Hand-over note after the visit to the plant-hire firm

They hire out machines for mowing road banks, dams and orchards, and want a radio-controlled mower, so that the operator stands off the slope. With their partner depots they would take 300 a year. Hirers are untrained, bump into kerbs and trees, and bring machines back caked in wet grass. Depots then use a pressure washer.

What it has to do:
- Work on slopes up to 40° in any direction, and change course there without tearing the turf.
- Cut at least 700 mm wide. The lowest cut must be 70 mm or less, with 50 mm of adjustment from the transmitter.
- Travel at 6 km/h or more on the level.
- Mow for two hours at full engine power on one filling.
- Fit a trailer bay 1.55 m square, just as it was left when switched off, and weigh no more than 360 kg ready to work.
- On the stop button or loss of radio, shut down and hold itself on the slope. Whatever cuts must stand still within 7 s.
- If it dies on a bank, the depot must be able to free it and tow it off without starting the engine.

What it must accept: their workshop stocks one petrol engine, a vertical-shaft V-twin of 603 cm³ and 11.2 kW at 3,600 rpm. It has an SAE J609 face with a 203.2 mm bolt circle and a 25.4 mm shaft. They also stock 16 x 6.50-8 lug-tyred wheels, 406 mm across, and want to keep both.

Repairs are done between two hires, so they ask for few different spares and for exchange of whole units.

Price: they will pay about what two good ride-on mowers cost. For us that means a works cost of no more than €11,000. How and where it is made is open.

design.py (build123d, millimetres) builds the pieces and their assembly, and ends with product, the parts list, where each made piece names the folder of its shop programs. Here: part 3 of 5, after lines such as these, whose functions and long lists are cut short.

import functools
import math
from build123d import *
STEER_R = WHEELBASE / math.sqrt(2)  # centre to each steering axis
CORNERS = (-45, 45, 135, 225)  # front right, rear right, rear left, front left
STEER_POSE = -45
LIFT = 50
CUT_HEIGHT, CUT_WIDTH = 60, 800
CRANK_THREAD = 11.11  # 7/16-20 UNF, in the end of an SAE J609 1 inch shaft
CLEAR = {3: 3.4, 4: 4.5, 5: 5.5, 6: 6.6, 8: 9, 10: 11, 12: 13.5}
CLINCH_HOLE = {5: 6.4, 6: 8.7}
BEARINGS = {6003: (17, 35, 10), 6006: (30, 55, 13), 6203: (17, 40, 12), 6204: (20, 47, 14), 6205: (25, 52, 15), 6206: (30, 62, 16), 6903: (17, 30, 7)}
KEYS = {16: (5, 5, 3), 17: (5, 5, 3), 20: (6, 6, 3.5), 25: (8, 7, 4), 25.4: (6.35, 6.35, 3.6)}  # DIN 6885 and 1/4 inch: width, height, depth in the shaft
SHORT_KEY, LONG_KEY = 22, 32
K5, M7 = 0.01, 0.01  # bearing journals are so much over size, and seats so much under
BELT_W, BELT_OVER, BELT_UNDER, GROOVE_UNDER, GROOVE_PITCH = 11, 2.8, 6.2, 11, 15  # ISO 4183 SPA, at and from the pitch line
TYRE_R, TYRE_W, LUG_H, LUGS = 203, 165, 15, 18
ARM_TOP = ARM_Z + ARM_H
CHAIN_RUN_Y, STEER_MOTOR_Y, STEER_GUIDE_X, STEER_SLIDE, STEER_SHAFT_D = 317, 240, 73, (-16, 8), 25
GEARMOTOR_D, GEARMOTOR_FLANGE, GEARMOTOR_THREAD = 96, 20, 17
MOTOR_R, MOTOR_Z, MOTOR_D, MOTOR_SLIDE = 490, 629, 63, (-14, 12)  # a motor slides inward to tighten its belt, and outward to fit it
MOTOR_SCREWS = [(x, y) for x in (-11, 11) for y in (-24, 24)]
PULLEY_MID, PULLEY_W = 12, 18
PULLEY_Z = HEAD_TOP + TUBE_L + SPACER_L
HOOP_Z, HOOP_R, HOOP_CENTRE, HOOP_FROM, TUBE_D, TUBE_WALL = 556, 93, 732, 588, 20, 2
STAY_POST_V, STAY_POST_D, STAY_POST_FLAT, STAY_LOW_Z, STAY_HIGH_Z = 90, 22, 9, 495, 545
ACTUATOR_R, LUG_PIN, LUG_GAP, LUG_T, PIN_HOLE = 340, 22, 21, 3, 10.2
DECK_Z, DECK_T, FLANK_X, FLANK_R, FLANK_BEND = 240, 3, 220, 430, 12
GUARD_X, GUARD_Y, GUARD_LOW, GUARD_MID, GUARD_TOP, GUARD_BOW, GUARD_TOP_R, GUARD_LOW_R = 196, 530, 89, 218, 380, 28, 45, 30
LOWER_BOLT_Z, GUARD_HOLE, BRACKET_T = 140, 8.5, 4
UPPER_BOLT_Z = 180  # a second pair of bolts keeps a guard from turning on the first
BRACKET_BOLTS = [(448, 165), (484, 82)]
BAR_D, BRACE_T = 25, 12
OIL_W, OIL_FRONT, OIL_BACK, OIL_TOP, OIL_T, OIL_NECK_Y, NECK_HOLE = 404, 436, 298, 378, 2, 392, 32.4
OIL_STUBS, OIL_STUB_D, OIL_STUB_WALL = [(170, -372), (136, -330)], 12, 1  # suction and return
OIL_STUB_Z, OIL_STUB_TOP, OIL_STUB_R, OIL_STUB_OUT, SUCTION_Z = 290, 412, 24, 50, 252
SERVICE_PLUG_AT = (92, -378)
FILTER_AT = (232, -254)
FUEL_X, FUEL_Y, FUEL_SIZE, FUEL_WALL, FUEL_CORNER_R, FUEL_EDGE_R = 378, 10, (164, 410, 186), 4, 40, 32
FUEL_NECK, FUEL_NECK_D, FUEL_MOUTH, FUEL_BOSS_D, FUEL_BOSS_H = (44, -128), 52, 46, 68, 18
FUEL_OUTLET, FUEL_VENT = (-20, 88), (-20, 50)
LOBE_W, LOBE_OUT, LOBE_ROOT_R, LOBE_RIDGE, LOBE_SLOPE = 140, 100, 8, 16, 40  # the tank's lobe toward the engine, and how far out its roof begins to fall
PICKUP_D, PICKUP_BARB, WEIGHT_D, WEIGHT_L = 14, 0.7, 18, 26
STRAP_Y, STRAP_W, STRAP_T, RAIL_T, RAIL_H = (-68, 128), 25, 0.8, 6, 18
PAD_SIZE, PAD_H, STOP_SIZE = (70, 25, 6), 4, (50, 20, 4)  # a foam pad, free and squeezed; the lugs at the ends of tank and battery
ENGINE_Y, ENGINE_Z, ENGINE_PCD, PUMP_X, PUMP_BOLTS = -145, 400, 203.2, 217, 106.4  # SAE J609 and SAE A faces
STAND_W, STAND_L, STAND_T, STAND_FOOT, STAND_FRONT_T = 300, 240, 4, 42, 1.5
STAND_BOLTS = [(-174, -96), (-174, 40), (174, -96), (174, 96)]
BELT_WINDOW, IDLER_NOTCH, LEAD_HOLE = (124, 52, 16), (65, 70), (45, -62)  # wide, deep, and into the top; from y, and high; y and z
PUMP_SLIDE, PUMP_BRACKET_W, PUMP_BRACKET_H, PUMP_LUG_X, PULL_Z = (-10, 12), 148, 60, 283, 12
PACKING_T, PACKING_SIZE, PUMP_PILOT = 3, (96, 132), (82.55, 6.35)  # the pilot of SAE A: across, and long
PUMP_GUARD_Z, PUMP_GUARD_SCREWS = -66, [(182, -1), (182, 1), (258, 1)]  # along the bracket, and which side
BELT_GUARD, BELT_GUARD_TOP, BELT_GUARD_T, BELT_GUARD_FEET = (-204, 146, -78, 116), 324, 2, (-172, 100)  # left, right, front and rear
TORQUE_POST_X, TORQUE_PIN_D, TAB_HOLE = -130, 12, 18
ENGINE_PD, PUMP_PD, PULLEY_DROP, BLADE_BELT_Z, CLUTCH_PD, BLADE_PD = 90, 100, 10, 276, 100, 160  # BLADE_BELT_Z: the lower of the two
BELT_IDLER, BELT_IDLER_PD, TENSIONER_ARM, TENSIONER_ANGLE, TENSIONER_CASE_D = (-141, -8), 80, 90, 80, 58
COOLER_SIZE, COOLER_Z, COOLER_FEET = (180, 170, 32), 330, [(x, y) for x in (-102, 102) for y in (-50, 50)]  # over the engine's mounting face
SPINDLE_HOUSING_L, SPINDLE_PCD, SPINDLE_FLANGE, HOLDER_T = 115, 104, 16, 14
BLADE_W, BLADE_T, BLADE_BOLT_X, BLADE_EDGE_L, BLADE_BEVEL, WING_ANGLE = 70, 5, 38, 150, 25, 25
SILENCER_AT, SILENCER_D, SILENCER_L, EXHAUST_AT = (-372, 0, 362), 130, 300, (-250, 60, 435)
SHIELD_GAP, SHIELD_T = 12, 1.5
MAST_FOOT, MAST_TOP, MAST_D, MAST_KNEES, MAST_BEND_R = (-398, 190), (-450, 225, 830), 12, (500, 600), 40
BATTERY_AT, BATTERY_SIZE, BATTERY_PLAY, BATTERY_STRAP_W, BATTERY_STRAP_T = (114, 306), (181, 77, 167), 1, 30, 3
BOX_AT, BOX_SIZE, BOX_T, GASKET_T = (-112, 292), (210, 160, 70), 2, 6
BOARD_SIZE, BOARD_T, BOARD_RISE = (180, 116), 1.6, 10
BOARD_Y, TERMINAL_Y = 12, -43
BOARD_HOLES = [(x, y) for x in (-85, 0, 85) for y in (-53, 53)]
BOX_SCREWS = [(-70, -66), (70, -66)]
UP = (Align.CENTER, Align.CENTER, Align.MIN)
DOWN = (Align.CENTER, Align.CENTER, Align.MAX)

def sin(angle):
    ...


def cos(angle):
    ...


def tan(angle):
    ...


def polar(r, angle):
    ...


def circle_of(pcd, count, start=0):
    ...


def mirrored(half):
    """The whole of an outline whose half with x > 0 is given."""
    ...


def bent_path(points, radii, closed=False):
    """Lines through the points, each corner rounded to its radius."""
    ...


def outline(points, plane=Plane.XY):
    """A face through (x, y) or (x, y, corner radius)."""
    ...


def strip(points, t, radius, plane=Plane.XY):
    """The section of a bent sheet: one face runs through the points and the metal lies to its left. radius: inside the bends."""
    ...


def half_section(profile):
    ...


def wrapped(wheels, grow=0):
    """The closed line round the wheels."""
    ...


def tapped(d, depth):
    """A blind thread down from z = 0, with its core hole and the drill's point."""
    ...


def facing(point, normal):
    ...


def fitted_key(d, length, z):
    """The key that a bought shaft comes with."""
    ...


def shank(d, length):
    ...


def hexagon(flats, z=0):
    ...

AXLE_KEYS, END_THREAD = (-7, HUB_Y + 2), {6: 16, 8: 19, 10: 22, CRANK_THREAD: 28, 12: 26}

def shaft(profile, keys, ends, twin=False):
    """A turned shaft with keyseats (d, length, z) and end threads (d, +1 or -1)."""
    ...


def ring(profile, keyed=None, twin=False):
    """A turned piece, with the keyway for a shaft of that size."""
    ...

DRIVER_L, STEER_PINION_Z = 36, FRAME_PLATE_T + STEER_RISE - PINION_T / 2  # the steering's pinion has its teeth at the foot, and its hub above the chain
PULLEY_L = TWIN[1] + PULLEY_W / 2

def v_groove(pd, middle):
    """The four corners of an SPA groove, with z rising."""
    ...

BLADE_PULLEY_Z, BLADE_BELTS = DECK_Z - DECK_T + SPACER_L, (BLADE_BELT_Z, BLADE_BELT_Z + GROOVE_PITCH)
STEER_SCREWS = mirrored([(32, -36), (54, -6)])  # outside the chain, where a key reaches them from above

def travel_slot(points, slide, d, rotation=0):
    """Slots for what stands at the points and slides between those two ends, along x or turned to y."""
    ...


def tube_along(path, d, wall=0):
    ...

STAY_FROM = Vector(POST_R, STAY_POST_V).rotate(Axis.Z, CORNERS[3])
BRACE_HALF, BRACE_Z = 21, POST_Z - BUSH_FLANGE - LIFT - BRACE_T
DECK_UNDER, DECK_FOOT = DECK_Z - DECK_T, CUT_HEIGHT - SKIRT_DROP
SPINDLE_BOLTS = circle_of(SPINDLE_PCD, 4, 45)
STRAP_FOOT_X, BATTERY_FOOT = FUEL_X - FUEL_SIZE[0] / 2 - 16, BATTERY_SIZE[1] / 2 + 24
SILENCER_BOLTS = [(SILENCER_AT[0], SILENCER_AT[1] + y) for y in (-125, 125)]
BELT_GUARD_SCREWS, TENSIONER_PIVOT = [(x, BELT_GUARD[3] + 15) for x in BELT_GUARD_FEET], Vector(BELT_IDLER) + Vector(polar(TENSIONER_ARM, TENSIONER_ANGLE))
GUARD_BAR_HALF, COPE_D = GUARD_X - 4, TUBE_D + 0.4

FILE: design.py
def make_guard_bar():
    with BuildPart() as bar:
        with BuildSketch(Plane.YZ):
            Circle(TUBE_D / 2)
            Circle(TUBE_D / 2 - TUBE_WALL, mode=Mode.SUBTRACT)
        extrude(amount=GUARD_BAR_HALF, both=True)
        with Locations((-GUARD_X, 0), (GUARD_X, 0)):
            Hole(COPE_D / 2)
    return bar.part


GUARD_SPACER_L = FLANK_X - GUARD_X - TUBE_D / 2
GUARD_SPACER = [(GUARD_HOLE, 0, 0.5), (20, 0, 0.5), (20, GUARD_SPACER_L, 0.5), (GUARD_HOLE, GUARD_SPACER_L, 0.5)]


def make_guard_spacer():
    return ring(GUARD_SPACER)


def make_guard_bracket():
    """x: out from the middle of the deck; y: height."""
    (x0, z0), (x1, z1) = BRACKET_BOLTS
    with BuildPart() as bracket:
        extrude(outline([(x0 - 14, z0 + 14, 6), (x0 - 14, z0 - 14, 6), (x0 + 14, z0 - 26, 20), (x1 - 8, z1 + 24, 20), (x1 - 16, z1 + 10, 6), (x1 - 16, z1 - 14, 6), (x1 + 34, z1 - 14, 10),
                         (GUARD_Y + 15, LOWER_BOLT_Z - 20, 20), (GUARD_Y + 15, UPPER_BOLT_Z + 14, 12), (GUARD_Y - 15, UPPER_BOLT_Z + 14, 20), (x0 + 30, z0 + 14, 20)]), BRACKET_T / 2, both=True)
        with Locations(*BRACKET_BOLTS, (GUARD_Y, LOWER_BOLT_Z), (GUARD_Y, UPPER_BOLT_Z)):
            Hole(CLEAR[8] / 2)
    return bracket.part


# ---------------------------------------------------------------- oil tank: the deck is its floor
OIL_H, OIL_SWEEP, OIL_CORNER = OIL_TOP - OIL_T - DECK_Z, 24, 12
FILTER_SCREWS, FILTER_PORTS = [(-15, 15), (15, -15)], [(-13, -13), (13, 13)]
PORT_THREAD, PORT_H = (14, 1.5, 12), 16  # size, pitch, length


def oil_front(grow=0):
    nose = OIL_FRONT / cos(OIL_SWEEP)
    corner = (OIL_W / 2, OIL_W / 2 * tan(OIL_SWEEP) - nose, OIL_CORNER + grow)
    return [(-OIL_W / 2, -OIL_BACK), (-corner[0], *corner[1:]), (0, -nose, OIL_FRONT - OIL_T + grow), corner, (OIL_W / 2, -OIL_BACK)]


def make_oil_tank_front():
    with BuildPart() as wall:
        extrude(strip(oil_front(), OIL_T, 0), OIL_H)
    return wall.part


def make_oil_tank_back():
    with BuildPart() as wall:
        Box(OIL_W - 2 * OIL_T, OIL_H, OIL_T, align=(Align.CENTER, Align.MIN, Align.MIN))
    return wall.part


def make_oil_tank_lid():
    """Its tab carries the filter."""
    x, y = FILTER_AT
    tab = [(OIL_W / 2, -OIL_BACK - 14, 6), (x + 30, y - 16, 10), (x + 30, y + 30, 20), (x - 30, y + 30, 14), (x - 30, y - 14, 6), (x - 62, -OIL_BACK, 6)]
    with BuildPart() as lid:
        extrude(outline([*oil_front(OIL_T)[:-1], *tab]), OIL_T)
        for d, places in ((NECK_HOLE, [(0, -OIL_NECK_Y), SERVICE_PLUG_AT]), (OIL_STUB_D + 0.4, OIL_STUBS), (CLEAR[6], [(x + a, y + b) for a, b in FILTER_SCREWS]),
                          (16, [(x + a, y + b) for a, b in FILTER_PORTS])):
            with Locations(places):
                Hole(d / 2)
    return lid.part


NECK_H, NECK_THREAD = 14, (20, 1.5)
FILLER_NECK = [(NECK_THREAD[0], -OIL_T), (32, -OIL_T, 0.5), (32, 0), (40, 0), (40, NECK_H, 1), (NECK_THREAD[0], NECK_H)]


def make_filler_neck():
    return ring(FILLER_NECK)


OIL_STUB_PATH = bent_path([(0, 0, OIL_STUB_Z), (0, 0, OIL_STUB_TOP), (OIL_STUB_OUT, 0, OIL_STUB_TOP)], [0, OIL_STUB_R, 0])


def make_oil_stub():
    return tube_along(OIL_STUB_PATH, OIL_STUB_D, OIL_STUB_WALL)


SUCTION_PATH = bent_path([(*OIL_STUBS[0], OIL_STUB_Z), (*OIL_STUBS[0], SUCTION_Z), (0, OIL_STUBS[0][1], SUCTION_Z)], [0, OIL_STUB_R, 0])


def make_suction_tube():
    """It carries the suction stub on to the middle of the floor, which stays under oil on 40 degrees whichever way the mower leans."""
    return tube_along(SUCTION_PATH, OIL_STUB_D, OIL_STUB_WALL)


def make_oil_cap():
    """The ring on its dipstick marks 4.2 litres, two thirds of the tank."""
    mark = DECK_Z + 90 - OIL_TOP - NECK_H
    return ring([(0, mark - 20), (5, mark - 20, 1), (5, mark - 1), (3, mark), (5, mark + 1), (5, -12), (20, -12, 1), (20, 0), (50, 0, 1), (50, 18, 4), (0, 18)])


def make_oil_plug():
    """DIN 910."""
    with BuildPart() as screw:
        revolve(half_section([(0, -12), (NECK_THREAD[0], -12, 1), (NECK_THREAD[0], 0), (28, 0), (28, 4, 0.5), (0, 4)]), Axis.Z)
        extrude(hexagon(19, 4), 8)
    return screw.part


def make_oil_filter():
    with BuildPart() as unit:
        revolve(half_section([(0, -118), (62, -118, 8), (62, -36), (66, -36), (66, -30), (58, -30), (58, 0, 1), (0, 0)]), Axis.Z)
        with Locations(FILTER_PORTS[0]):
            Cylinder(PORT_THREAD[0] / 2, PORT_THREAD[2] + 2, align=DOWN, mode=Mode.SUBTRACT)
        with Locations(FILTER_PORTS[1]):
            Cylinder(7, PORT_H, align=UP)
        with Locations(FILTER_SCREWS):
            add(tapped(6, 14), mode=Mode.SUBTRACT)
    return unit.part


ELBOW_TAIL = 30


def make_filter_elbow():
    high = OIL_STUB_TOP - OIL_TOP + OIL_T
    with BuildPart() as elbow:
        revolve(shank(PORT_THREAD[0], PORT_THREAD[2]), Axis.Z)
        Cylinder(7.5, high + 8, align=UP)
        with Locations(facing((0, 0, high), (1, 0, 0))):
            Cylinder(OIL_STUB_D / 2, ELBOW_TAIL, align=UP)
    return elbow.part


# ---------------------------------------------------------------- fuel tank
FUEL_NECK_H, FUEL_DRAFT, BOSS_ROOT_R = 38, 1.5, 3
LOBE_Y, LOBE_END = sum(STRAP_Y) / 2 - FUEL_Y, -FUEL_SIZE[0] / 2 - LOBE_OUT


def fuel_plan(z, less):
    """With the lobe between its straps, the tank takes 12 litres."""
    x, y, r = FUEL_SIZE[0] / 2 - less, FUEL_SIZE[1] / 2 - less, FUEL_CORNER_R - less
    front, rear, end, root = LOBE_Y - LOBE_W / 2 + less, LOBE_Y + LOBE_W / 2 - less, LOBE_END + less, LOBE_ROOT_R + less
    return outline([(-x, -y, r), (x, -y, r), (x, y, r), (-x, y, r), (-x, rear, root), (end, rear, r), (end, front, r), (-x, front, root)], Plane.XY.offset(z))


@functools.cache
def fuel_body(inset=0):
    """The lobe's roof falls away from the exhaust."""
    w, length, h = FUEL_SIZE
    lean, ridge = (h / 2 - inset) * tan(FUEL_DRAFT), -w / 2 - LOBE_RIDGE + inset * tan(LOBE_SLOPE / 2)
    side = [(w, 0), (w, h - inset), (ridge, h - inset, FUEL_CORNER_R - inset), (ridge - (h - inset) / tan(LOBE_SLOPE), 0)]
    with BuildPart() as body:
        loft([fuel_plan(z, less) for z, less in ((inset, inset + lean), (h / 2, inset), (h - inset, inset + lean))], ruled=True)
        extrude(outline(side, Plane.XZ), length, both=True, mode=Mode.INTERSECT)
        walls = [face for face in body.faces() if abs(face.normal_at().Z) < 2 * sin(FUEL_DRAFT)]
        fillet([e for face in walls for e in face.edges() if sum(e in other.edges() for other in walls) == 1], FUEL_EDGE_R - inset)
        r, (x, y), top = FUEL_BOSS_D / 2 - inset, FUEL_NECK, h + FUEL_BOSS_H - inset
        neck = [(0, h - 50), (r + 1, h - 50), (r, top, 6 - inset), (0, top)]
        revolve(Pos(x, y) * outline(neck, Plane.XZ), Axis((x, y, 0), (0, 0, 1)))
        fillet(body.edges(Select.NEW), BOSS_ROOT_R + inset)
    return body.part


def make_fuel_tank():
    with BuildPart() as tank:
        add(fuel_body())
        add(fuel_body(FUEL_WALL), mode=Mode.SUBTRACT)
        with Locations((*FUEL_NECK, FUEL_SIZE[2] + FUEL_BOSS_H)):
            Cylinder(FUEL_MOUTH / 2, 12, mode=Mode.SUBTRACT)
        with Locations([(*p, FUEL_SIZE[2]) for p in (FUEL_OUTLET, FUEL_VENT)]):
            Cylinder(PICKUP_D / 2, 12, mode=Mode.SUBTRACT)
    return tank.part


def make_fuel_neck():
    top = FUEL_NECK_H - FUEL_BOSS_H
    return ring([(40, -FUEL_WALL), (FUEL_MOUTH, -FUEL_WALL, 0.5), (FUEL_MOUTH, 0), (57, 0), (57, 3), (FUEL_NECK_D, 3), (FUEL_NECK_D, top, 1), (40, top)])


def make_fuel_cap():
    with BuildPart() as cap:
        revolve(half_section([(FUEL_NECK_D, -14), (70, -14), (70, 8, 4), (0, 8), (0, 0), (FUEL_NECK_D, 0)]), Axis.Z)
        with PolarLocations(38, 12):
            Cylinder(5, 40, mode=Mode.SUBTRACT)
    return cap.part

def tank_elbow(inner_d, inner_l):
    """An elbow in a push-in grommet."""
    with BuildPart() as elbow:
        grommet = [(PICKUP_D - 2, -10), (PICKUP_D + 2 * PICKUP_BARB, -FUEL_WALL - 1), (PICKUP_D + 2 * PICKUP_BARB, -FUEL_WALL), (PICKUP_D, -FUEL_WALL), (PICKUP_D, 0), (24, 0), (24, 4)]
        revolve(half_section([(0, -inner_l), (inner_d, -inner_l), (inner_d, -11), *grommet, (14, 4), (14, 22, 2), (0, 22)]), Axis.Z)
        with Locations((-6, 0, 14)):
            Cylinder(4, 20, rotation=(0, -90, 0), align=UP)
    return elbow.part


PICKUP_TAIL = 26


def make_fuel_pickup():
    return tank_elbow(8, PICKUP_TAIL)


def make_fuel_vent():
    """A float in its stem shuts it when petrol reaches it."""
    return tank_elbow(11, 32)


def make_pickup_weight():
    """On a limp hose from the pickup, it slides to the lowest corner of the tank, as the petrol does."""
    return ring([(0, -WEIGHT_L / 2), (WEIGHT_D, -WEIGHT_L / 2, 3), (WEIGHT_D, WEIGHT_L / 2, 3), (0, WEIGHT_L / 2)])


STRAP_SCREW_Z, STRAP_TOP = RAIL_H / 2, PAD_H + FUEL_SIZE[2] - 0.3  # the straps press the tank down on its pads


def make_tank_strap():
    half, h = FUEL_SIZE[0] / 2, STRAP_TOP
    path = [(-half - 28, 0), (-half, 0), (-half, h, FUEL_EDGE_R), (half, h, FUEL_EDGE_R), (half, 1)]
    with BuildPart() as strap:
        extrude(strip(path, STRAP_T, 2, Plane.XZ), STRAP_W / 2, both=True)
        with Locations((STRAP_FOOT_X - FUEL_X, 0, 0), facing((half, 0, STRAP_SCREW_Z), (1, 0, 0))):
            Cylinder(CLEAR[6] / 2, 6, mode=Mode.SUBTRACT)
    return strap.part


def make_foam_pad():
    with BuildPart() as pad:
        Box(*PAD_SIZE, align=UP)
    return pad.part


def make_stop_lug():
    length, high, t = STOP_SIZE
    with BuildPart() as stop:
        extrude(outline(mirrored([(length / 2, 0), (length / 2, high, 5)])), t / 2, both=True)
    return stop.part


def make_tank_rail():
    with BuildPart() as rail:
        extrude(outline([(STRAP_Y[0] - 14, 0), (STRAP_Y[1] + 14, 0), (STRAP_Y[1] + 14, RAIL_H, 4), (STRAP_Y[0] - 14, RAIL_H, 4)]), RAIL_T)
        with Locations([(y, STRAP_SCREW_Z) for y in STRAP_Y]):
            Hole(6 / 2)
    return rail.part


# ---------------------------------------------------------------- blade and spindle
SPINDLE_LOW, SPINDLE_HIGH = DECK_UNDER - SPINDLE_HOUSING_L, DECK_UNDER - BEARINGS[6205][2]
BLADE_TOP, HOLDER_TOP, SPINDLE_TOP = CUT_HEIGHT + BLADE_T, SPINDLE_LOW - 3, BLADE_BELTS[1] + PULLEY_W / 2 - 1
SPINDLE = [(0, BLADE_TOP + 2), (24.98, BLADE_TOP + 2, 1), (24.98, HOLDER_TOP), (30 + K5, HOLDER_TOP, 0.5), (30 + K5, SPINDLE_HIGH, 0.5), (25 + K5, SPINDLE_HIGH), (25 + K5, DECK_UNDER),
           (24.98, DECK_UNDER + 2), (24.98, SPINDLE_TOP, 1), (0, SPINDLE_TOP)]
SPINDLE_KEYS = (HOLDER_TOP - 22, SPINDLE_TOP - 22)
SPINDLE_HOUSING = [(62 - M7, SPINDLE_LOW, 0.5), (80, SPINDLE_LOW, 1), (80, DECK_UNDER - SPINDLE_FLANGE), (128, DECK_UNDER - SPINDLE_FLANGE, 1), (128, DECK_UNDER, 0.5), (52 - M7, DECK_UNDER, 0.5), (52 - M7, SPINDLE_HIGH),
                   (46, SPINDLE_HIGH), (46, SPINDLE_LOW + BEARINGS[6206][2]), (62 - M7, SPINDLE_LOW + BEARINGS[6206][2])]
BLADE_HOLDER = [(25, BLADE_TOP, 0.5), (104, BLADE_TOP, 1), (104, BLADE_TOP + HOLDER_T, 1), (52, BLADE_TOP + HOLDER_T), (52, HOLDER_TOP, 1), (25, HOLDER_TOP, 0.5)]
BLADE_BOLTS = circle_of(2 * BLADE_BOLT_X, 2)


def make_spindle():
    return shaft(SPINDLE, [(25, LONG_KEY, z) for z in SPINDLE_KEYS], [(8, 1), (12, -1)])


def make_spindle_housing():
    with BuildPart() as housing:
        revolve(half_section(SPINDLE_HOUSING), Axis.Z)
        with Locations([(x, y, DECK_UNDER) for x, y in SPINDLE_BOLTS]):
            Cylinder(10 / 2, SPINDLE_FLANGE, align=DOWN, mode=Mode.SUBTRACT)
    return housing.part


def make_blade_holder():
    with BuildPart() as holder:
        add(ring(BLADE_HOLDER, 25))
        with Locations(BLADE_BOLTS):
            Hole(12 / 2)
    return holder.part


BLADE_TIP = math.sqrt((CUT_WIDTH / 2) ** 2 - (BLADE_W / 2) ** 2)
WING_L, BLADE_BEND = 110, 15


def make_blade():
    """It turns clockwise, seen from above: a bevel leads at each end, and a wing behind it lifts the grass."""
    half = BLADE_W / 2
    wing = strip([(half - 10, 0), (half + 12, 0), (half + 12 + 34 * cos(WING_ANGLE), 34 * sin(WING_ANGLE))], BLADE_T, BLADE_BEND, Plane.YZ.offset(BLADE_TIP - 8 - WING_L))
    bevel = outline([(-half, 0), (-half, BLADE_T), (BLADE_T / tan(BLADE_BEVEL) - half, BLADE_T)], Plane.YZ.offset(BLADE_TIP - BLADE_EDGE_L))
    with BuildPart() as blade:
        Box(2 * BLADE_TIP, BLADE_W, BLADE_T, align=UP)
        for turn in (0, 180):
            extrude(wing.rotate(Axis.Z, turn), WING_L)
            extrude(bevel.rotate(Axis.Z, turn), BLADE_EDGE_L + 1, mode=Mode.SUBTRACT)
        with Locations((0, 0), *BLADE_BOLTS):
            Hole(12.5 / 2)
    return blade.part


# ---------------------------------------------------------------- engine, pump and clutch
ENGINE_BOLTS, PUMP_SCREWS = circle_of(ENGINE_PCD, 4, 45), [(0, side * PUMP_BOLTS / 2) for side in (-1, 1)]
CLUTCH_TOP, CLUTCH_FOOT = -PULLEY_DROP - PULLEY_L, BLADE_BELT_Z - PULLEY_W / 2 - ENGINE_Z
CLUTCH_SEAT, FIELD_FOOT = CLUTCH_FOOT + 8, CLUTCH_TOP - 26  # the clutch's bolt lies in a recess, so that belts pass under it


def make_engine_stand():
    """The crankshaft is at the origin. The legs wall the belts in: the right one has a window for the pump's, the left one a notch for the blade's idler."""
    half, low = STAND_W / 2, DECK_Z - ENGINE_Z + STAND_T
    (wide, deep, inward), (notch_y, notch_h) = BELT_WINDOW, IDLER_NOTCH
    with BuildPart() as stand:
        extrude(strip([(half + STAND_FOOT, low), (half, low), (half, 0), (-half, 0), (-half, low), (-half - STAND_FOOT, low)], STAND_T, STAND_T, Plane.XZ), STAND_L / 2, both=True)
        extrude(outline(mirrored([(wide / 2, -deep, 8), (wide / 2, 1)]), Plane.YZ.offset(half)), inward, both=True, mode=Mode.SUBTRACT)
        extrude(outline([(notch_y, low - 10), (STAND_L, low - 10), (STAND_L, low + notch_h), (notch_y, low + notch_h, 8)], Plane.YZ.offset(-half)), STAND_FOOT + 1, both=True, mode=Mode.SUBTRACT)
        with Locations(facing((-half, *LEAD_HOLE), (1, 0, 0))):
            Cylinder(TAB_HOLE / 2, 3 * STAND_T, mode=Mode.SUBTRACT)
        for d, places in ((110, [(0, 0)]), (CLEAR[8], ENGINE_BOLTS), (CLEAR[10], STAND_BOLTS), (CLEAR[6], [(TORQUE_POST_X, 0)])):
            with Locations(places):
                Hole(d / 2)
    return stand.part


def make_stand_front():
    """It shuts the stand toward the oil tank, and braces its legs."""
    low = DECK_Z - ENGINE_Z + 2
    with BuildPart() as front:
        extrude(outline(mirrored([(STAND_W / 2 - 1, low, 4), (STAND_W / 2 - 1, -1, 2 * STAND_T)])), STAND_FRONT_T)
    return front.part


GUARD_SCREW_Z = 16 - PUMP_BRACKET_H


def pump_guard_screws(y):
    return [facing((x, side * y, GUARD_SCREW_Z), (0, side, 0)) for x, side in PUMP_GUARD_SCREWS]


def make_pump_bracket():
    """A channel on the stand's right leg. The pump slides along it, drawn by a screw in the lug, to tension its belts."""
    half, start, end, t = PUMP_BRACKET_W / 2, STAND_W / 2, PUMP_LUG_X - STAND_T, STAND_T
    with BuildPart() as bracket:
        extrude(strip([(half, -PUMP_BRACKET_H), (half, 0), (-half, 0), (-half, -PUMP_BRACKET_H)], t, t, Plane.YZ.offset(start)), end - start, dir=(1, 0, 0))
        extrude(strip([(end - 8, -t), (PUMP_LUG_X + t, -t), (PUMP_LUG_X + t, PULL_Z + 16)], t, t, Plane.XZ), 20, both=True)
        with Locations((start, 0)):
            Box(2 * BELT_WINDOW[2], BELT_WINDOW[0] - 1, t, align=DOWN)
        extrude(travel_slot([(PUMP_X, 0)], PUMP_SLIDE, 83), -t, mode=Mode.SUBTRACT)
        extrude(travel_slot([(PUMP_X, y) for _, y in PUMP_SCREWS], PUMP_SLIDE, CLEAR[10]), -t, mode=Mode.SUBTRACT)
        with Locations(facing((PUMP_LUG_X, 0, PULL_Z), (1, 0, 0))):
            Cylinder(CLEAR[8] / 2, t, align=UP, mode=Mode.SUBTRACT)
        with Locations(pump_guard_screws(half)):
            Cylinder(CLEAR[6] / 2, t, align=DOWN, mode=Mode.SUBTRACT)
    return bracket.part


def make_pump_packing():
    """It lies under the pump's flange, and with the bracket it takes the whole square neck of the two bolts."""
    with BuildPart() as packing:
        with BuildSketch():
            RectangleRounded(*PACKING_SIZE, 36)
            Circle(83 / 2, mode=Mode.SUBTRACT)
            with Locations(PUMP_SCREWS):
                Rectangle(CLEAR[10], CLEAR[10], mode=Mode.SUBTRACT)
        extrude(amount=PACKING_T)
    return packing.part


PUMP_GUARD_HALF = PUMP_BRACKET_W / 2 - STAND_T - 0.1


def make_pump_guard():
    """A pan that shuts the pump's bracket from below and at its end."""
    half, start, end, t, low = PUMP_GUARD_HALF, STAND_W / 2 + 2, PUMP_LUG_X + STAND_T + BELT_GUARD_T, BELT_GUARD_T, PUMP_GUARD_Z
    with BuildPart() as pan:
        extrude(strip([(-half, GUARD_SCREW_Z + 12), (-half, low), (half, low), (half, GUARD_SCREW_Z + 12)], t, t, Plane.YZ.offset(start)), end - 2 * t - 2 - start, dir=(1, 0, 0))
        extrude(strip([(end - 20, low), (end, low), (end, -STAND_T - 1)], t, t, Plane.XZ), half - 2 * t - 1, both=True)
        with Locations(pump_guard_screws(half)):
            Cylinder(CLINCH_HOLE[6] / 2, t, align=DOWN, mode=Mode.SUBTRACT)
    return pan.part


STAND_REAR = ENGINE_Y + STAND_L / 2


def make_belt_guard():
    """The wall round the blade's pulley and idler, behind the stand; its foot is screwed to the deck."""
    (left, right, front, rear), t = BELT_GUARD, BELT_GUARD_T
    low = DECK_Z + 2 * t + 2
    with BuildPart() as wall:
        extrude(strip([(right, STAND_REAR + 2), (right, rear), (left, rear), (left, front), (-STAND_W / 2 - 3, front)], t, t, Plane.XY.offset(low)), BELT_GUARD_TOP - low, dir=(0, 0, 1))
        extrude(strip([(rear - t, low + 8), (rear - t, DECK_Z), (rear + 26, DECK_Z)], t, t, Plane.YZ.offset(left + 18)), right - left - 36, dir=(1, 0, 0))
        with Locations([(x, y, DECK_Z) for x, y in BELT_GUARD_SCREWS]):
            Cylinder(CLEAR[6] / 2, t, align=UP, mode=Mode.SUBTRACT)
    return wall.part


def make_belt_guard_lid():
    """Its front edge is folded up, and shuts the back of the stand."""
    (left, right, front, rear), t, leg = BELT_GUARD, BELT_GUARD_T, -STAND_W / 2 - 3
    edge = STAND_REAR + 2
    with BuildPart() as lid:
        extrude(outline([(left, front, 2 * t), (leg, front), (leg, edge + 3 * t), (right, edge + 3 * t), (right, rear, 2 * t), (left, rear, 2 * t)]), t)
        extrude(strip([(edge, ENGINE_Z - STAND_T - 2 - BELT_GUARD_TOP), (edge, 0), (edge + 20, 0)], t, t, Plane.YZ), right - 4, both=True)
    return lid.part


def twin_grooves(pd, low):
    """The rim of a bought pulley for two belts, from the lower one up."""
    outside = pd + 2 * BELT_OVER
    return [(outside, low - PULLEY_W / 2), *v_groove(pd, low), *v_groove(pd, low + GROOVE_PITCH), (outside, low + GROOVE_PITCH + PULLEY_W / 2)]


IDLER_RIM, IDLER_PIN_D = twin_grooves(BELT_IDLER_PD, BLADE_BELT_Z - DECK_Z), 17
IDLER_FOOT, IDLER_TOP = IDLER_RIM[0][1], IDLER_RIM[-1][1]


def make_belt_tensioner():
    """Rubber cords in its case swing the arm, and press the idler into the belts' slack side."""
    arm, r = IDLER_TOP + 4, TENSIONER_CASE_D / 2
    with BuildPart() as tensioner:
        revolve(half_section([(0, 0), (2 * r, 0), (2 * r, 8), (44, 8), (44, arm), (0, arm)]), Axis.Z)
        extrude(Face(wrapped([(0, 0, 22), (-TENSIONER_ARM, 0, 14)])).moved(Pos(0, 0, arm)), 7, dir=(0, 0, 1))
        pin = [(0, IDLER_FOOT - 3), (24, IDLER_FOOT - 3), (24, IDLER_FOOT - 0.1), (IDLER_PIN_D - 0.05, IDLER_FOOT - 0.1), (IDLER_PIN_D - 0.05, IDLER_TOP + 0.1), (24, IDLER_TOP + 0.1), (24, arm), (0, arm)]
        revolve(Pos(-TENSIONER_ARM, 0) * half_section(pin), Axis((-TENSIONER_ARM, 0, 0), (0, 0, 1)))
        with Locations(facing((0, 0, 0), (0, 0, -1))):
            add(tapped(10, END_THREAD[10]), mode=Mode.SUBTRACT)
    return tensioner.part


def make_belt_idler():
    return ring([(IDLER_PIN_D, IDLER_FOOT), *IDLER_RIM, (IDLER_PIN_D, IDLER_TOP)])


TAB_TOP, TAB_T = CLUTCH_TOP - 9, 4
PIN_END = TAB_TOP - TAB_T - 5
TORQUE_POST = [(0, PIN_END), (TORQUE_PIN_D, PIN_END, 1), (TORQUE_PIN_D, -STAND_T, 0.5), (0, -STAND_T)]


def make_torque_post():
    """It stands in a rubber grommet in the clutch's tab, which must not be clamped. With its bolt out it pulls down through the grommet, and the pump's belts pass round the clutch."""
    return shaft(TORQUE_POST, [], [(6, 1)])


def make_lead_grommet():
    return ring([(6, -1.5), (TAB_HOLE + 3, -1.5, 1), (TAB_HOLE + 3, 0), (TAB_HOLE, 0), (TAB_HOLE, STAND_T), (TAB_HOLE + 3, STAND_T), (TAB_HOLE + 3, STAND_T + 1.5, 1), (6, STAND_T + 1.5)])


def make_tab_grommet():
    lip, low = TAB_HOLE + 3, TAB_TOP - TAB_T
    return ring([(TORQUE_PIN_D, low - 1.5), (lip, low - 1.5, 1), (lip, low), (TAB_HOLE, low), (TAB_HOLE, TAB_TOP), (lip, TAB_TOP), (lip, TAB_TOP + 1.5, 1), (TORQUE_PIN_D, TAB_TOP + 1.5)])


EXHAUST = Vector(EXHAUST_AT) - Vector(0, ENGINE_Y, ENGINE_Z)
EXHAUST_SCREWS = [(0, -30, 0), (0, 30, 0)]
PLUG_L, SHROUD_TOP = 20, 290
SOCKETS = {"engine": facing((-158, -40, 60), (0, 0, -1)), "clutch": facing((-53, *LEAD_HOLE), (-1, 0, 0)), "pump": facing((0, 70, 62), (0, 1, 0)), "valve": facing((22, 50, 56), (0, 1, 0)),
           "gearmotor": facing((-160, -40, -80), (0, 0, -1)), "actuator": facing((-70, 0, 41), (-1, 0, 0)), "receiver": facing((-52, 0, 17), (-1, 0, 0)), "horn": facing((-34, 0, 12), (-1, 0, 0))}


def plug(unit):
    """A unit's sealed socket, with the keyed plug of its lead latched in it."""
    with BuildPart(mode=Mode.PRIVATE) as part:
        Box(17, 15, PLUG_L)
        Box(14, 12, PLUG_L, align=UP)
        with Locations((0, 7.5, PLUG_L / 2)):
            Box(5, 4, 12)
    return SOCKETS[unit] * part.part


def make_engine():
    """A vertical-shaft V-twin, its cylinders toward +y."""
    with BuildPart() as engine:
        extrude(outline(mirrored([(122, -122, 60), (122, 122, 60)])), 45)
        extrude(outline(mirrored([(112, -112, 80), (112, 90, 20), (50, 150, 20)]), Plane.XY.offset(45)), 145)
        for angle in (45, 135):
            with Locations(Rot(0, 0, angle) * Pos(0, 0, 118) * Rot(0, 90, 0)):
                with Locations((0, 0, 100)):
                    Cylinder(48, 140, align=UP)
                with Locations([(0, 0, 146 + 12 * k) for k in range(7)]):
                    Box(124, 118, 4)
                with Locations((0, 0, 228)):
                    Box(112, 104, 24, align=UP)
                    Box(88, 80, 48, align=UP)
        extrude(outline(mirrored([(148, -148, 146), (148, 60, 40), (205, 150, 30), (130, 265, 40)]), Plane.XY.offset(190)), SHROUD_TOP - 190)
        fillet(engine.edges().group_by(Axis.Z)[-1], 20)
        revolve(half_section([(0, SHROUD_TOP), (200, SHROUD_TOP), (200, 322, 16), (0, 322)]), Axis.Z)  # fan screen
        extrude(outline(mirrored([(110, 150, 30), (110, 305, 40)]), Plane.XY.offset(240)), 122)  # air cleaner
        with Locations((-140, -40, 60)):
            Cylinder(36, 130, align=UP)  # starter
        with Locations((0, 190, 125)):
            Box(70, 90, 70, align=UP)  # carburettor and throttle servo
        header = bent_path([(140, EXHAUST.Y - 60, 90), (140, EXHAUST.Y - 60, EXHAUST.Z), (60, EXHAUST.Y, EXHAUST.Z), EXHAUST + Vector(5, 0, 0)], [0, 24, 40, 0])
        add(tube_along(header, 32))
        extrude(outline(mirrored([(42, -20, 18), (42, 20, 18)]), Plane.YZ).moved(Pos(EXHAUST)), 18)
        with Locations([facing(EXHAUST + Vector(p), (-1, 0, 0)) for p in EXHAUST_SCREWS]):
            Cylinder(4, 18, align=DOWN, mode=Mode.SUBTRACT)
        with Locations([facing(p, (0, 0, -1)) for p in ENGINE_BOLTS]):
            add(tapped(8, 22), mode=Mode.SUBTRACT)
        with Locations([(x, y, SHROUD_TOP) for x, y in COOLER_FEET]):
            add(tapped(6, 14), mode=Mode.SUBTRACT)
        add(plug("engine"))
        Cylinder(16.05, 100, align=UP, mode=Mode.SUBTRACT)
    return engine.part


COOLER_TAILS, COOLER_EAR = [(COOLER_SIZE[0] / 2 + 30, y, COOLER_Z + COOLER_SIZE[2] / 2) for y in (-25, 25)], 4


def make_oil_cooler():
    """It stands over the fan's screen, and the engine's cooling air is drawn through it. Its fins aren't drawn."""
    with BuildPart() as cooler:
        with Locations((0, 0, COOLER_Z)):
            Box(*COOLER_SIZE, align=UP)
        with Locations([(x - math.copysign(4, x), y, COOLER_Z) for x, y in COOLER_FEET]):
            Box(24, 16, COOLER_EAR, align=UP)
        with Locations([(x, y, SHROUD_TOP) for x, y in COOLER_FEET]):
            Cylinder(7, COOLER_Z - SHROUD_TOP, align=UP)
            Hole(CLEAR[6] / 2)
        with Locations([facing(p, (1, 0, 0)) for p in COOLER_TAILS]):
            Cylinder(OIL_STUB_D / 2, 30, align=DOWN)
    return cooler.part


def output_shaft(d, shoulder_d, inside, shoulder, length, thread, key):
    """The shaft of a bought unit, out of its face along +z, with its key and end thread."""
    with BuildPart() as part:
        revolve(half_section([(0, -inside), (shoulder_d, -inside), (shoulder_d, shoulder), (d - 0.02, shoulder), (d - 0.02, length, 0.5), (0, length)]), Axis.Z)
        add(fitted_key(d, key, length - 2 - key / 2))
        with Locations((0, 0, length)):
            add(tapped(thread, END_THREAD[thread]), mode=Mode.SUBTRACT)
    return part.part


CRANK_L, CLUTCH_BOLT_L = -CLUTCH_SEAT - 12, 38.1


def make_crankshaft():
    return output_shaft(25.4, 32, 100, PULLEY_DROP, CRANK_L, CRANK_THREAD, 100)  # SAE J609, 1 inch


def make_clutch_rotor():
    """Rotor, armature and pulley as they turn together when the coil is on."""
    rim = twin_grooves(CLUTCH_PD, BLADE_BELT_Z - ENGINE_Z)
    disc = rim[-1][1] + 6
    return ring([(25.4, CLUTCH_SEAT), (40, CLUTCH_SEAT), (40, CLUTCH_FOOT), *rim, (70, rim[-1][1]), (70, disc), (134, disc, 2), (134, FIELD_FOOT, 1), (50, FIELD_FOOT),
                 (50, CLUTCH_TOP - 3), (56, CLUTCH_TOP - 3), (56, CLUTCH_TOP), (25.4, CLUTCH_TOP)], 25.4)


def make_clutch_field():
    with BuildPart() as field:
        revolve(half_section([(50.1, FIELD_FOOT + 0.1), (140, FIELD_FOOT + 0.1, 1), (140, CLUTCH_TOP - 3.1, 4), (50.1, CLUTCH_TOP - 3.1)]), Axis.Z)
        extrude(outline([(-60, -22), (-60, 22), (TORQUE_POST_X - 13, 14, 10), (TORQUE_POST_X - 13, -14, 10)], Plane.XY.offset(TAB_TOP)), -TAB_T)
        with Locations((TORQUE_POST_X, 0)):
            Hole(TAB_HOLE / 2)
        add(plug("clutch"))
    return field.part


PUMP_FLANGE_T, PUMP_TOP, PULL_FACE, PULL_THREAD, CHARGE_PORT = 18, 128, 44, 30, (6, 0)
PULL_HOLE, BYPASS_PORT = (PULL_FACE, 0, PULL_Z - PACKING_T), facing((-10, -54, 108), (0, -1, 0))
TAIL_D, TAIL_L, CASE_TAIL = 9, 14, (-44, 0, 76)


def make_pump():
    with BuildPart() as pump:
        extrude(outline([(-50, 0, 40), (0, -84, 14), (50, 0, 40), (0, 84, 14)]), PUMP_FLANGE_T)
        with Locations((PULL_FACE - 10, 0)):
            Box(20, 20, PUMP_FLANGE_T, align=UP)  # boss for the tensioning screw
        extrude(outline(mirrored([(44, -36, 22), (44, 36, 22)]), Plane.XY.offset(PUMP_FLANGE_T)), 70)
        extrude(outline(mirrored([(50, -54, 8), (50, 54, 8)]), Plane.XY.offset(88)), PUMP_TOP - 88)
        with Locations((0, 52, 68)):
            Box(56, 36, 40)  # servo on the swash plate's trunnion, with its centring spring
        with Locations(facing(CASE_TAIL, (-1, 0, 0))):
            Cylinder(TAIL_D / 2, TAIL_L, align=UP)  # into the case, for the brakes' oil
        Cylinder(PUMP_PILOT[0] / 2, PUMP_PILOT[1], align=DOWN)
        with Locations((0, 0, -PUMP_PILOT[1])):
            Cylinder(10.55, 60 + PUMP_PILOT[1], align=UP, mode=Mode.SUBTRACT)
        with Locations(PUMP_SCREWS):
            Cylinder(CLEAR[10] / 2, PUMP_FLANGE_T, align=UP, mode=Mode.SUBTRACT)
        with Locations(facing(PULL_HOLE, (1, 0, 0))):
            Cylinder(8 / 2, PULL_THREAD, align=DOWN, mode=Mode.SUBTRACT)
        with Locations(Pos(*CHARGE_PORT, PUMP_TOP), BYPASS_PORT):
            Cylinder(PORT_THREAD[0] / 2, PORT_THREAD[2] + 2, align=DOWN, mode=Mode.SUBTRACT)
        add(plug("pump"))
    return pump.part


def make_bypass_valve():
    """Two turns open it, and join the two working lines, so that the mower can be pushed. It is reached from the front, over the oil tank."""
    with BuildPart() as valve:
        revolve(shank(PORT_THREAD[0], PORT_THREAD[2]), Axis.Z)
        extrude(hexagon(19), 8)
        revolve(half_section([(0, 8), (8, 8), (8, 16), (28, 16, 1), (28, 26, 2), (0, 26)]), Axis.Z)
        with Locations((0, 0, 16)):
            with PolarLocations(16, 6):
                Cylinder(4, 10, align=UP, mode=Mode.SUBTRACT)
    return valve.part


# The valve block lies on the pump's top, and has the pump's x and y
BLOCK_SIZE, BLOCK_X, COIL_AT = (56, 100, 32), 22, (22, 30)
BRAKE_PORT, DRAIN_PORT = facing((38, BLOCK_SIZE[1] / 2, 16), (0, 1, 0)), facing((BLOCK_X - BLOCK_SIZE[0] / 2, 0, 16), (-1, 0, 0))
HAND_PUMP_PORT, RELEASE_PORT, HAND_PUMP_THREAD = Pos(22, -32, BLOCK_SIZE[2]), Pos(38, -1, BLOCK_SIZE[2]), (20, 1.5, 14)


def make_brake_valve():
    """Five ports: a hollow bolt in the pump's charge port, a tail to the brakes, a tail that drains into the pump's case, and two in the top for the hand pump and the release valve.
    With current the solenoid leads charge pressure to the brakes; without, its spring opens them to the drain."""
    high = BLOCK_SIZE[2]
    with BuildPart() as valve:
        with Locations((BLOCK_X, 0)):
            Box(*BLOCK_SIZE, align=UP)
        add(Pos(CHARGE_PORT) * Solid.revolve(shank(PORT_THREAD[0], PORT_THREAD[2]), 360, Axis.Z))
        extrude(Pos(CHARGE_PORT) * hexagon(19, high), 8)
        add(Pos(*COIL_AT, high) * Solid.revolve(half_section([(0, 0), (36, 0, 1), (36, 42, 2), (16, 42), (16, 50, 1), (0, 50)]), 360, Axis.Z))
        with Locations(BRAKE_PORT, DRAIN_PORT):
            Cylinder(TAIL_D / 2, TAIL_L, align=UP)
        for place, (d, _, length) in ((HAND_PUMP_PORT, HAND_PUMP_THREAD), (RELEASE_PORT, PORT_THREAD)):
            with Locations(place):
                Cylinder(d / 2, length + 2, align=DOWN, mode=Mode.SUBTRACT)
        add(plug("valve"))
    return valve.part


def make_release_pump():
    """With the engine dead, it draws from the drain and lifts the brakes: 120 N on its knob give 10 bar."""
    with BuildPart() as pump:
        revolve(shank(HAND_PUMP_THREAD[0], HAND_PUMP_THREAD[2]), Axis.Z)
        extrude(hexagon(24), 12)
        revolve(half_section([(0, 12), (20, 12), (20, 30, 1), (12, 30), (12, 56), (34, 56, 2), (34, 68, 4), (0, 68)]), Axis.Z)
    return pump.part


def make_release_valve():
    """Pushed in, it shuts the brakes off from the solenoid, and they keep the hand pump's oil. A pull on its knob, or the charge pressure of a running engine, resets it."""
    with BuildPart() as valve:
        revolve(shank(PORT_THREAD[0], PORT_THREAD[2]), Axis.Z)
        extrude(hexagon(17), 8)
        revolve(half_section([(0, 8), (6, 8), (6, 44), (20, 44, 1), (20, 52, 2), (0, 52)]), Axis.Z)
    return valve.part


PUMP_SHOULDER = PACKING_T + PULLEY_DROP
PUMP_SHAFT_L = PUMP_SHOULDER + PULLEY_L - 1


def make_pump_shaft():
    return output_shaft(17, 21, 60, PUMP_SHOULDER, PUMP_SHAFT_L, 6, LONG_KEY)


MOTOR_FOOT, MOTOR_PORT, SMALL_PORTS = -164, (4, 42, -150), (-20, -3)  # the two working ports at the sides; brake and case drain in the end
WORK_THREAD, SMALL_THREAD = (16, 1.5, 12), (10, 1, 8)  # ISO 9974 ports: size, pitch, length
WORK_PORTS = [Plane((MOTOR_PORT[0], side * MOTOR_PORT[1], MOTOR_PORT[2]), x_dir=(1, 0, 0), z_dir=(0, side, 0)).location for side in (-1, 1)]
HOSE_LANE, FERRULE_END, TEE_DROP, TEE_HALF = 58, 48, 6, 24


def make_wheel_motor():
    with BuildPart() as motor:
        revolve(half_section([(0, MOTOR_FOOT + 30), (56, MOTOR_FOOT + 30), (56, -100), (60, -100), (60, -66), (56, -66), (56, -58), (MOTOR_D, -58), (MOTOR_D, 0, 0.5), (31.5, 0), (31.5, 3),
                              (20.1, 3), (20.1, -50), (0, -50)]), Axis.Z)
        half = [(-29, 28, 3), (-12, MOTOR_PORT[1], 3), (20, MOTOR_PORT[1], 3)]
        extrude(outline([*half, *((x, -y, r) for x, y, r in half[::-1])], Plane.XY.offset(MOTOR_FOOT)), 30)
        with Locations(MOTOR_SCREWS):
            add(tapped(6, 12), mode=Mode.SUBTRACT)
        with Locations(WORK_PORTS):
            Cylinder(WORK_THREAD[0] / 2, WORK_THREAD[2] + 2, align=DOWN, mode=Mode.SUBTRACT)
        with Locations([(x, 0, MOTOR_FOOT) for x in SMALL_PORTS]):
            Cylinder(SMALL_THREAD[0] / 2, SMALL_THREAD[2] + 2, align=UP, mode=Mode.SUBTRACT)
    return motor.part


def make_hose_banjo():
    """Banjo, hollow bolt and the hose's ferrule, which points along -x. It passes under the gusset."""
    lane = HOSE_LANE - MOTOR_PORT[1]
    with BuildPart() as banjo:
        revolve(shank(WORK_THREAD[0], WORK_THREAD[2]), Axis.Z)
        Cylinder(11.5, lane + 10, align=UP)
        extrude(hexagon(22, lane + 10), 7)
        revolve(Pos(0, 0, lane) * half_section([(0, 0), (12, 0), (12, 18), (20, 18, 1), (20, FERRULE_END, 1), (0, FERRULE_END)]).rotate(Axis.Y, -90), Axis((0, 0, lane), (1, 0, 0)))
    return banjo.part


def make_hose_tee():
    with BuildPart() as tee:
        revolve(shank(SMALL_THREAD[0], SMALL_THREAD[2]), Axis.Z)
        Cylinder(7.5, 2 * TEE_DROP, align=UP)
        extrude(hexagon(12, 2 * TEE_DROP), 4)
        with Locations((0, 0, TEE_DROP)):
            Cylinder(4.5, 2 * TEE_HALF, rotation=(90, 0, 0))
    return tee.part


def make_wheel_motor_shaft():
    return output_shaft(16, 20, 50, PULLEY_Z - MOTOR_Z, PULLEY_Z - MOTOR_Z + PULLEY_L - 1, 6, LONG_KEY)


def make_gearmotor():
    with BuildPart() as motor:
        revolve(half_section([(0, -78), (GEARMOTOR_D, -78, 6), (GEARMOTOR_D, 0), (0, 0)]), Axis.Z)
        extrude(outline(mirrored([(42, -48, 10), (70, -8, 12), (40, 26, 10)])), -GEARMOTOR_FLANGE)
        extrude(outline(mirrored([(16, 0), (16, GEARMOTOR_D / 2)])), -32)  # side face, on which the jack screw bears
        revolve(Pos(0, -40, -42) * half_section([(0, -36), (40, -36, 4), (40, 66), (76, 66, 3), (76, 230, 6), (0, 230)]).rotate(Axis.Y, -90), Axis((0, -40, -42), (1, 0, 0)))
        Cylinder(30.1 / 2, 50, align=DOWN, mode=Mode.SUBTRACT)
        with Locations(STEER_SCREWS):
            Cylinder(8 / 2, GEARMOTOR_THREAD, align=DOWN, mode=Mode.SUBTRACT)
        add(plug("gearmotor"))
    return motor.part


def make_gearmotor_shaft():
    return output_shaft(STEER_SHAFT_D, 30, 50, STEER_PINION_Z, STEER_PINION_Z + DRIVER_L - 1, 8, LONG_KEY)


ACTUATOR_L = ARM_TOP - DECK_Z - 2 * LUG_PIN
ROD_FOOT = 140


def actuator_eye():
    with BuildPart(mode=Mode.PRIVATE) as eye:
        extrude(outline(mirrored([(10, -11, 9), (10, 16)]), Plane.XZ), 10, both=True)
        with Locations(Rot(90, 0, 0)):
            Hole(10.1 / 2)
    return eye.part


def make_actuator():
    with BuildPart() as case:
        add(actuator_eye())
        extrude(outline([(-70, -24, 23), (22, -24, 20), (22, 24, 20), (-70, 24, 23)], Plane.XY.offset(16)), 50)
        revolve(half_section([(0, 66), (38, 66), (38, 220, 2), (20.1, 220), (20.1, ROD_FOOT - LIFT - 2), (0, ROD_FOOT - LIFT - 2)]), Axis.Z)
        with Locations((-46, 0, 66)):
            Cylinder(22, 110, align=UP)
        add(plug("actuator"))
    return case.part


def make_actuator_rod():
    with BuildPart() as rod:
        add(actuator_eye().rotate(Axis.X, 180))
        revolve(half_section([(0, ROD_FOOT - ACTUATOR_L), (20, ROD_FOOT - ACTUATOR_L), (20, -16), (0, -16)]), Axis.Z)
    return rod.part


SHIELD_SCREWS = [(-14, y) for y in (-90, 110)]
SHIELD_R = SILENCER_D / 2 + SHIELD_GAP


def make_silencer():
    r, inlet, low = SILENCER_D / 2, Vector(EXHAUST_AT) - Vector(SILENCER_AT), DECK_Z - SILENCER_AT[2]
    with BuildPart() as silencer:
        revolve(half_section([(0, -SILENCER_L / 2), (SILENCER_D, -SILENCER_L / 2, 10), (SILENCER_D, SILENCER_L / 2, 10), (0, SILENCER_L / 2)]).rotate(Axis.X, 90), Axis.Y)
        add(tube_along(bent_path([(10, inlet.Y, 10), (62, inlet.Y, inlet.Z), inlet], [0, 40, 0]), 32))
        extrude(outline(mirrored([(42, -20, 18), (42, 20, 18)]), Plane.YZ).moved(Pos(inlet)), -6)
        add(tube_along(bent_path([(-20, -60, -20), (-70, -60, -50), (-90, -60, -80)], [0, 30, 0]), 30, 1.5))
        with Locations([(x, y, SHIELD_R) for x, y in SHIELD_SCREWS]):
            Cylinder(8, 22, align=DOWN)
            add(tapped(6, 10), mode=Mode.SUBTRACT)
        with Locations([facing((0, y - SILENCER_AT[1], low), (0, 0, -1)) for _, y in SILENCER_BOLTS]):
            Cylinder(13, -low - r + 10, align=DOWN)
            add(tapped(8, 20), mode=Mode.SUBTRACT)
        with Locations([facing(inlet + Vector(p), (1, 0, 0)) for p in EXHAUST_SCREWS]):
            Cylinder(CLEAR[8] / 2, 6, align=DOWN, mode=Mode.SUBTRACT)
    return silencer.part


def make_heat_shield():
    r, knee = SHIELD_R, SHIELD_R * tan(22.5)
    with BuildPart() as shield:
        extrude(strip([(-r, -knee), (-r, knee), (-knee, r), (16, r)], SHIELD_T, 8, Plane.XZ), SILENCER_L / 2, both=True)
        with Locations(SHIELD_SCREWS):
            Hole(CLEAR[6] / 2)
        for angle in (-45, -90):
            with Locations(Rot(0, angle, 0) * Pos(0, 0, r)):
                with GridLocations(1, 24, 1, 11):
                    Cylinder(7, 10, mode=Mode.SUBTRACT)
    return shield.part


# ---------------------------------------------------------------- electrics
MAST_PATH = bent_path([(*MAST_FOOT, DECK_UNDER - 15), (*MAST_FOOT, MAST_KNEES[0]), (*MAST_TOP[:2], MAST_KNEES[1]), MAST_TOP], [0, MAST_BEND_R, MAST_BEND_R, 0])


def make_lamp_mast():
    return tube_along(MAST_PATH, MAST_D)


STAY_POST_LEFT = STAY_FROM.rotate(Axis.Z, -90)
MAST_BRACE_L = (Vector(MAST_FOOT) - STAY_POST_LEFT).length


def make_mast_brace():
    """Welded to the mast, and screwed to the stay post at the origin."""
    half = [(BRACE_HALF, -20, 19), (BRACE_HALF, 12, 10), (15, MAST_BRACE_L + 15, 13)]
    with BuildPart() as brace:
        extrude(outline(mirrored(half)), BRACE_T)
        Hole(STAY_POST_D / 2 + 0.15)
        with Locations((0, MAST_BRACE_L)):
            Hole(MAST_D / 2 + 0.15)
        with Locations(facing((BRACE_HALF, 0, BRACE_T / 2), (1, 0, 0))):
            Cylinder(6 / 2, 14, align=DOWN, mode=Mode.SUBTRACT)
    return brace.part


def make_lamp():
    return ring([(MAST_D, -14), (30, -14), (84, -12, 1), (84, -4), (78, -4), (78, 36), (84, 36), (84, 44, 3), (0, 44), (0, 0), (MAST_D, 0)])


BATTERY_POSTS = [(72, -22), (-72, -22)]  # plus, minus

def make_battery():
    with BuildPart() as battery:
        extrude(outline(mirrored([(BATTERY_SIZE[0] / 2, side * BATTERY_SIZE[1] / 2, 4) for side in (-1, 1)])), BATTERY_SIZE[2])
        with Locations([(x, y, BATTERY_SIZE[2]) for x, y in BATTERY_POSTS]):
            Cylinder(7, 6, align=UP)
    return battery.part


def battery_strap_path():
    y, foot, top = (BATTERY_SIZE[1] + BATTERY_PLAY + BATTERY_STRAP_T) / 2, BATTERY_STRAP_T / 2, BATTERY_SIZE[2] + PAD_H + BATTERY_STRAP_T / 2
    half = [(0, BATTERY_FOOT + 11, foot), (0, y, foot), (0, y, top)]
    return bent_path([*half, *((0, -p[1], p[2]) for p in half[::-1])], [0, 5, 5, 5, 5, 0])


def make_battery_strap():
    path = battery_strap_path()
    with BuildPart() as strap:
        with BuildSketch(Plane(path @ 0, x_dir=(1, 0, 0), z_dir=path % 0)):
            Rectangle(BATTERY_STRAP_W, BATTERY_STRAP_T)
        sweep(path=path)
        with Locations((0, -BATTERY_FOOT), (0, BATTERY_FOOT)):
            Hole(CLEAR[6] / 2)
    return strap.part


ENTRY_SIZE, ENTRY_Z, LID_H, LID_SCREW_Z = (178, 22), 22, 26, 58
ENTRY_HOLES, LEAD_D = [(x, 0) for x in range(-77, 78, 14)], (5, 5, 5, 6, 8, 6, 5, 6, 6, 8, 5, 5)
LID_TOP = BOX_SIZE[2] + GASKET_T * 2 / 3 + BOX_T  # the gasket is squeezed by a third
BOX_ENDS = [Plane((side * (BOX_SIZE[0] / 2 - BOX_T), 0, 0), x_dir=(0, side, 0), z_dir=(side, 0, 0)).location for side in (-1, 1)]


def trough(half, high, plane):
    return strip([(-half, high), (-half, 0), (half, 0), (half, high)], BOX_T, BOX_T, plane)


def make_control_box():
    w, length, h = BOX_SIZE
    with BuildPart() as box:
        extrude(trough(length / 2, h, Plane.YZ), w / 2 - BOX_T, both=True)
        with Locations([(x, y + BOARD_Y) for x, y in BOARD_HOLES]):
            Hole(4.2 / 2)
        with Locations(BOX_SCREWS):
            Hole(CLEAR[6] / 2)
        with BuildSketch(Plane.XZ.offset(length / 2)):
            with Locations((0, ENTRY_Z)):
                RectangleRounded(*ENTRY_SIZE, 6)
        extrude(amount=4, both=True, mode=Mode.SUBTRACT)
    return box.part


def make_box_end():
    with BuildPart() as end:
        extrude(outline(mirrored([(BOX_SIZE[1] / 2, 0, 2 * BOX_T), (BOX_SIZE[1] / 2, BOX_SIZE[2])])), BOX_T)
        with Locations((0, LID_SCREW_Z)):
            Hole(CLINCH_HOLE[5] / 2)
    return end.part


def make_box_lid():
    half_w, half_l = BOX_SIZE[0] / 2 + BOX_T + 0.1, BOX_SIZE[1] / 2 + BOX_T + 3
    with BuildPart() as lid:
        extrude(trough(half_w, LID_H, Plane.XZ), half_l - 2 * BOX_T - 1, both=True)
        extrude(trough(half_l, LID_H, Plane.YZ), half_w - 2 * BOX_T - 1, both=True)
        with Locations(facing((0, 0, LID_TOP - LID_SCREW_Z), (1, 0, 0))):
            Hole(CLEAR[5] / 2)
    return lid.part


def make_lid_gasket():
    with BuildPart() as gasket:
        with BuildSketch():
            Rectangle(BOX_SIZE[0], BOX_SIZE[1] + 4)
            Rectangle(BOX_SIZE[0] - 20, BOX_SIZE[1] - 16, mode=Mode.SUBTRACT)
        extrude(amount=GASKET_T)
    return gasket.part


def make_cable_entry():
    with BuildPart() as entry:
        for z, t, lip in ((0, 4, 4), (-BOX_T, BOX_T, 0), (-BOX_T - 2, 2, 1)):
            with BuildSketch(Plane.XY.offset(z)):
                RectangleRounded(ENTRY_SIZE[0] + 2 * lip, ENTRY_SIZE[1] + 2 * lip, 6 + lip)
            extrude(amount=t)
        for place, d in zip(ENTRY_HOLES, LEAD_D):
            with Locations(place):
                Hole(d / 2)
    return entry.part


def make_standoff():
    return ring([(3, 0), (4.2, 0), (4.2, BOARD_RISE), (3, BOARD_RISE)])


def make_clinch_nut():
    return ring([(6, -0.9), (CLINCH_HOLE[6], -0.9), (CLINCH_HOLE[6], 0), (11, 0), (11, 4), (6, 4)])


BLIND_NUT_DEPTH = 7


def make_blind_nut():
    return ring([(5, -0.9), (CLINCH_HOLE[5], -0.9), (CLINCH_HOLE[5], 0), (9.5, 0), (9.5, 2), (7.2, 2), (7.2, BLIND_NUT_DEPTH + 2, 0.5), (0, BLIND_NUT_DEPTH + 2), (0, BLIND_NUT_DEPTH), (5, BLIND_NUT_DEPTH)])


def make_control_board():
    with BuildPart() as board:
        Box(*BOARD_SIZE, BOARD_T, align=UP)
        with Locations(BOARD_HOLES):
            Hole(3.2 / 2)
    return board.part


def make_receiver():
    with BuildPart() as receiver:
        add(plug("receiver"))
        extrude(outline(mirrored([(52, -22, 6), (52, 22, 6)])), 34)
        revolve(Pos(-38, 0) * half_section([(0, 34), (12, 34), (12, 56), (6, 60), (5, 170, 1), (0, 170)]), Axis((-38, 0, 0), (0, 0, 1)))
        with Locations(facing((-25, 0, 0), (0, 0, -1)), facing((25, 0, 0), (0, 0, -1))):
            add(tapped(6, 12), mode=Mode.SUBTRACT)
    return receiver.part


def make_horn():
    with BuildPart() as horn:
        add(plug("horn"))
        revolve(half_section([(0, 0), (68, 0, 2), (68, 24), (72, 24), (72, 32, 2), (30, 38), (0, 38)]), Axis.Z)
        with Locations(facing((-25, 0, 0), (0, 0, -1)), facing((25, 0, 0), (0, 0, -1))):
            add(tapped(6, 12), mode=Mode.SUBTRACT)
    return horn.part


BREAKER_STUDS, BREAKER_H, BUTTON_PLUG = [(22, -12), (-22, -12)], 34, 78  # from the battery, to the board


def make_breaker():
    with BuildPart() as breaker:
        extrude(outline(mirrored([(37, -24, 5), (37, 24, 5)])), BREAKER_H - 10)
        with Locations(BREAKER_STUDS):
            Cylinder(7, BREAKER_H + 6, align=UP)  # studs under their boots
        with Locations((0, 12, 0)):
            Box(40, 10, BREAKER_H, align=UP)  # lever
        with Locations(facing((-25, 0, 0), (0, 0, -1)), facing((25, 0, 0), (0, 0, -1))):
            add(tapped(6, 12), mode=Mode.SUBTRACT)
    return breaker.part


def make_stop_button():
    """With the M12 plug of its lead, which comes off when the hood does."""
    with BuildPart() as button:
        revolve(outline([(0, -BUTTON_PLUG), (7.5, -BUTTON_PLUG, 2), (7.5, -48), (11, -48), (11, 0), (15, 0), (15, 10), (9, 10), (9, 17), (20, 17, 1), (20, 28, 7), (0, 31)], Plane.XZ), Axis.Z)
    return button.part


def make_button_nut():
    return ring([(22, -8), (32, -8, 1), (32, 0), (22, 0)])


# ================================================================ places
def rise(z):
    return Pos(0, 0, z)


def across(y, z=TYRE_R):
    """In a leg: z of the piece points toward the case, y of the piece up."""
    return Plane((0, y, z), x_dir=(-1, 0, 0), z_dir=(0, 1, 0)).location


def spots(points, z=0, way=1):
    """Places at that height; with way -1 they face down."""
    return [Pos(*tuple(p)[:2], z) * Rot(0 if way > 0 else 180, 0, 0) for p in points]


def aimed(at, toward):
    """A place whose x points at the other spot."""
    return Plane(at, x_dir=toward - at, z_dir=(0, 0, 1)).location


def heights(*levels):
    return [rise(z) for z in levels]


def keys(d, *levels):
    return [Pos(d / 2 - KEYS[d][2], 0, z) for z in levels]


FLIP, OPPOSITE = Rot(180, 0, 0), [Rot(0, 0, 0), Rot(0, 0, 180)]
ARMS = [Rot(0, 0, a) for a in CORNERS]
SIDES = [Rot(0, 0, 90 * k) for k in range(4)]  # front, right, rear, left
LEGS = [Pos(polar(STEER_R, a)) * Rot(0, 0, STEER_POSE) for a in CORNERS]
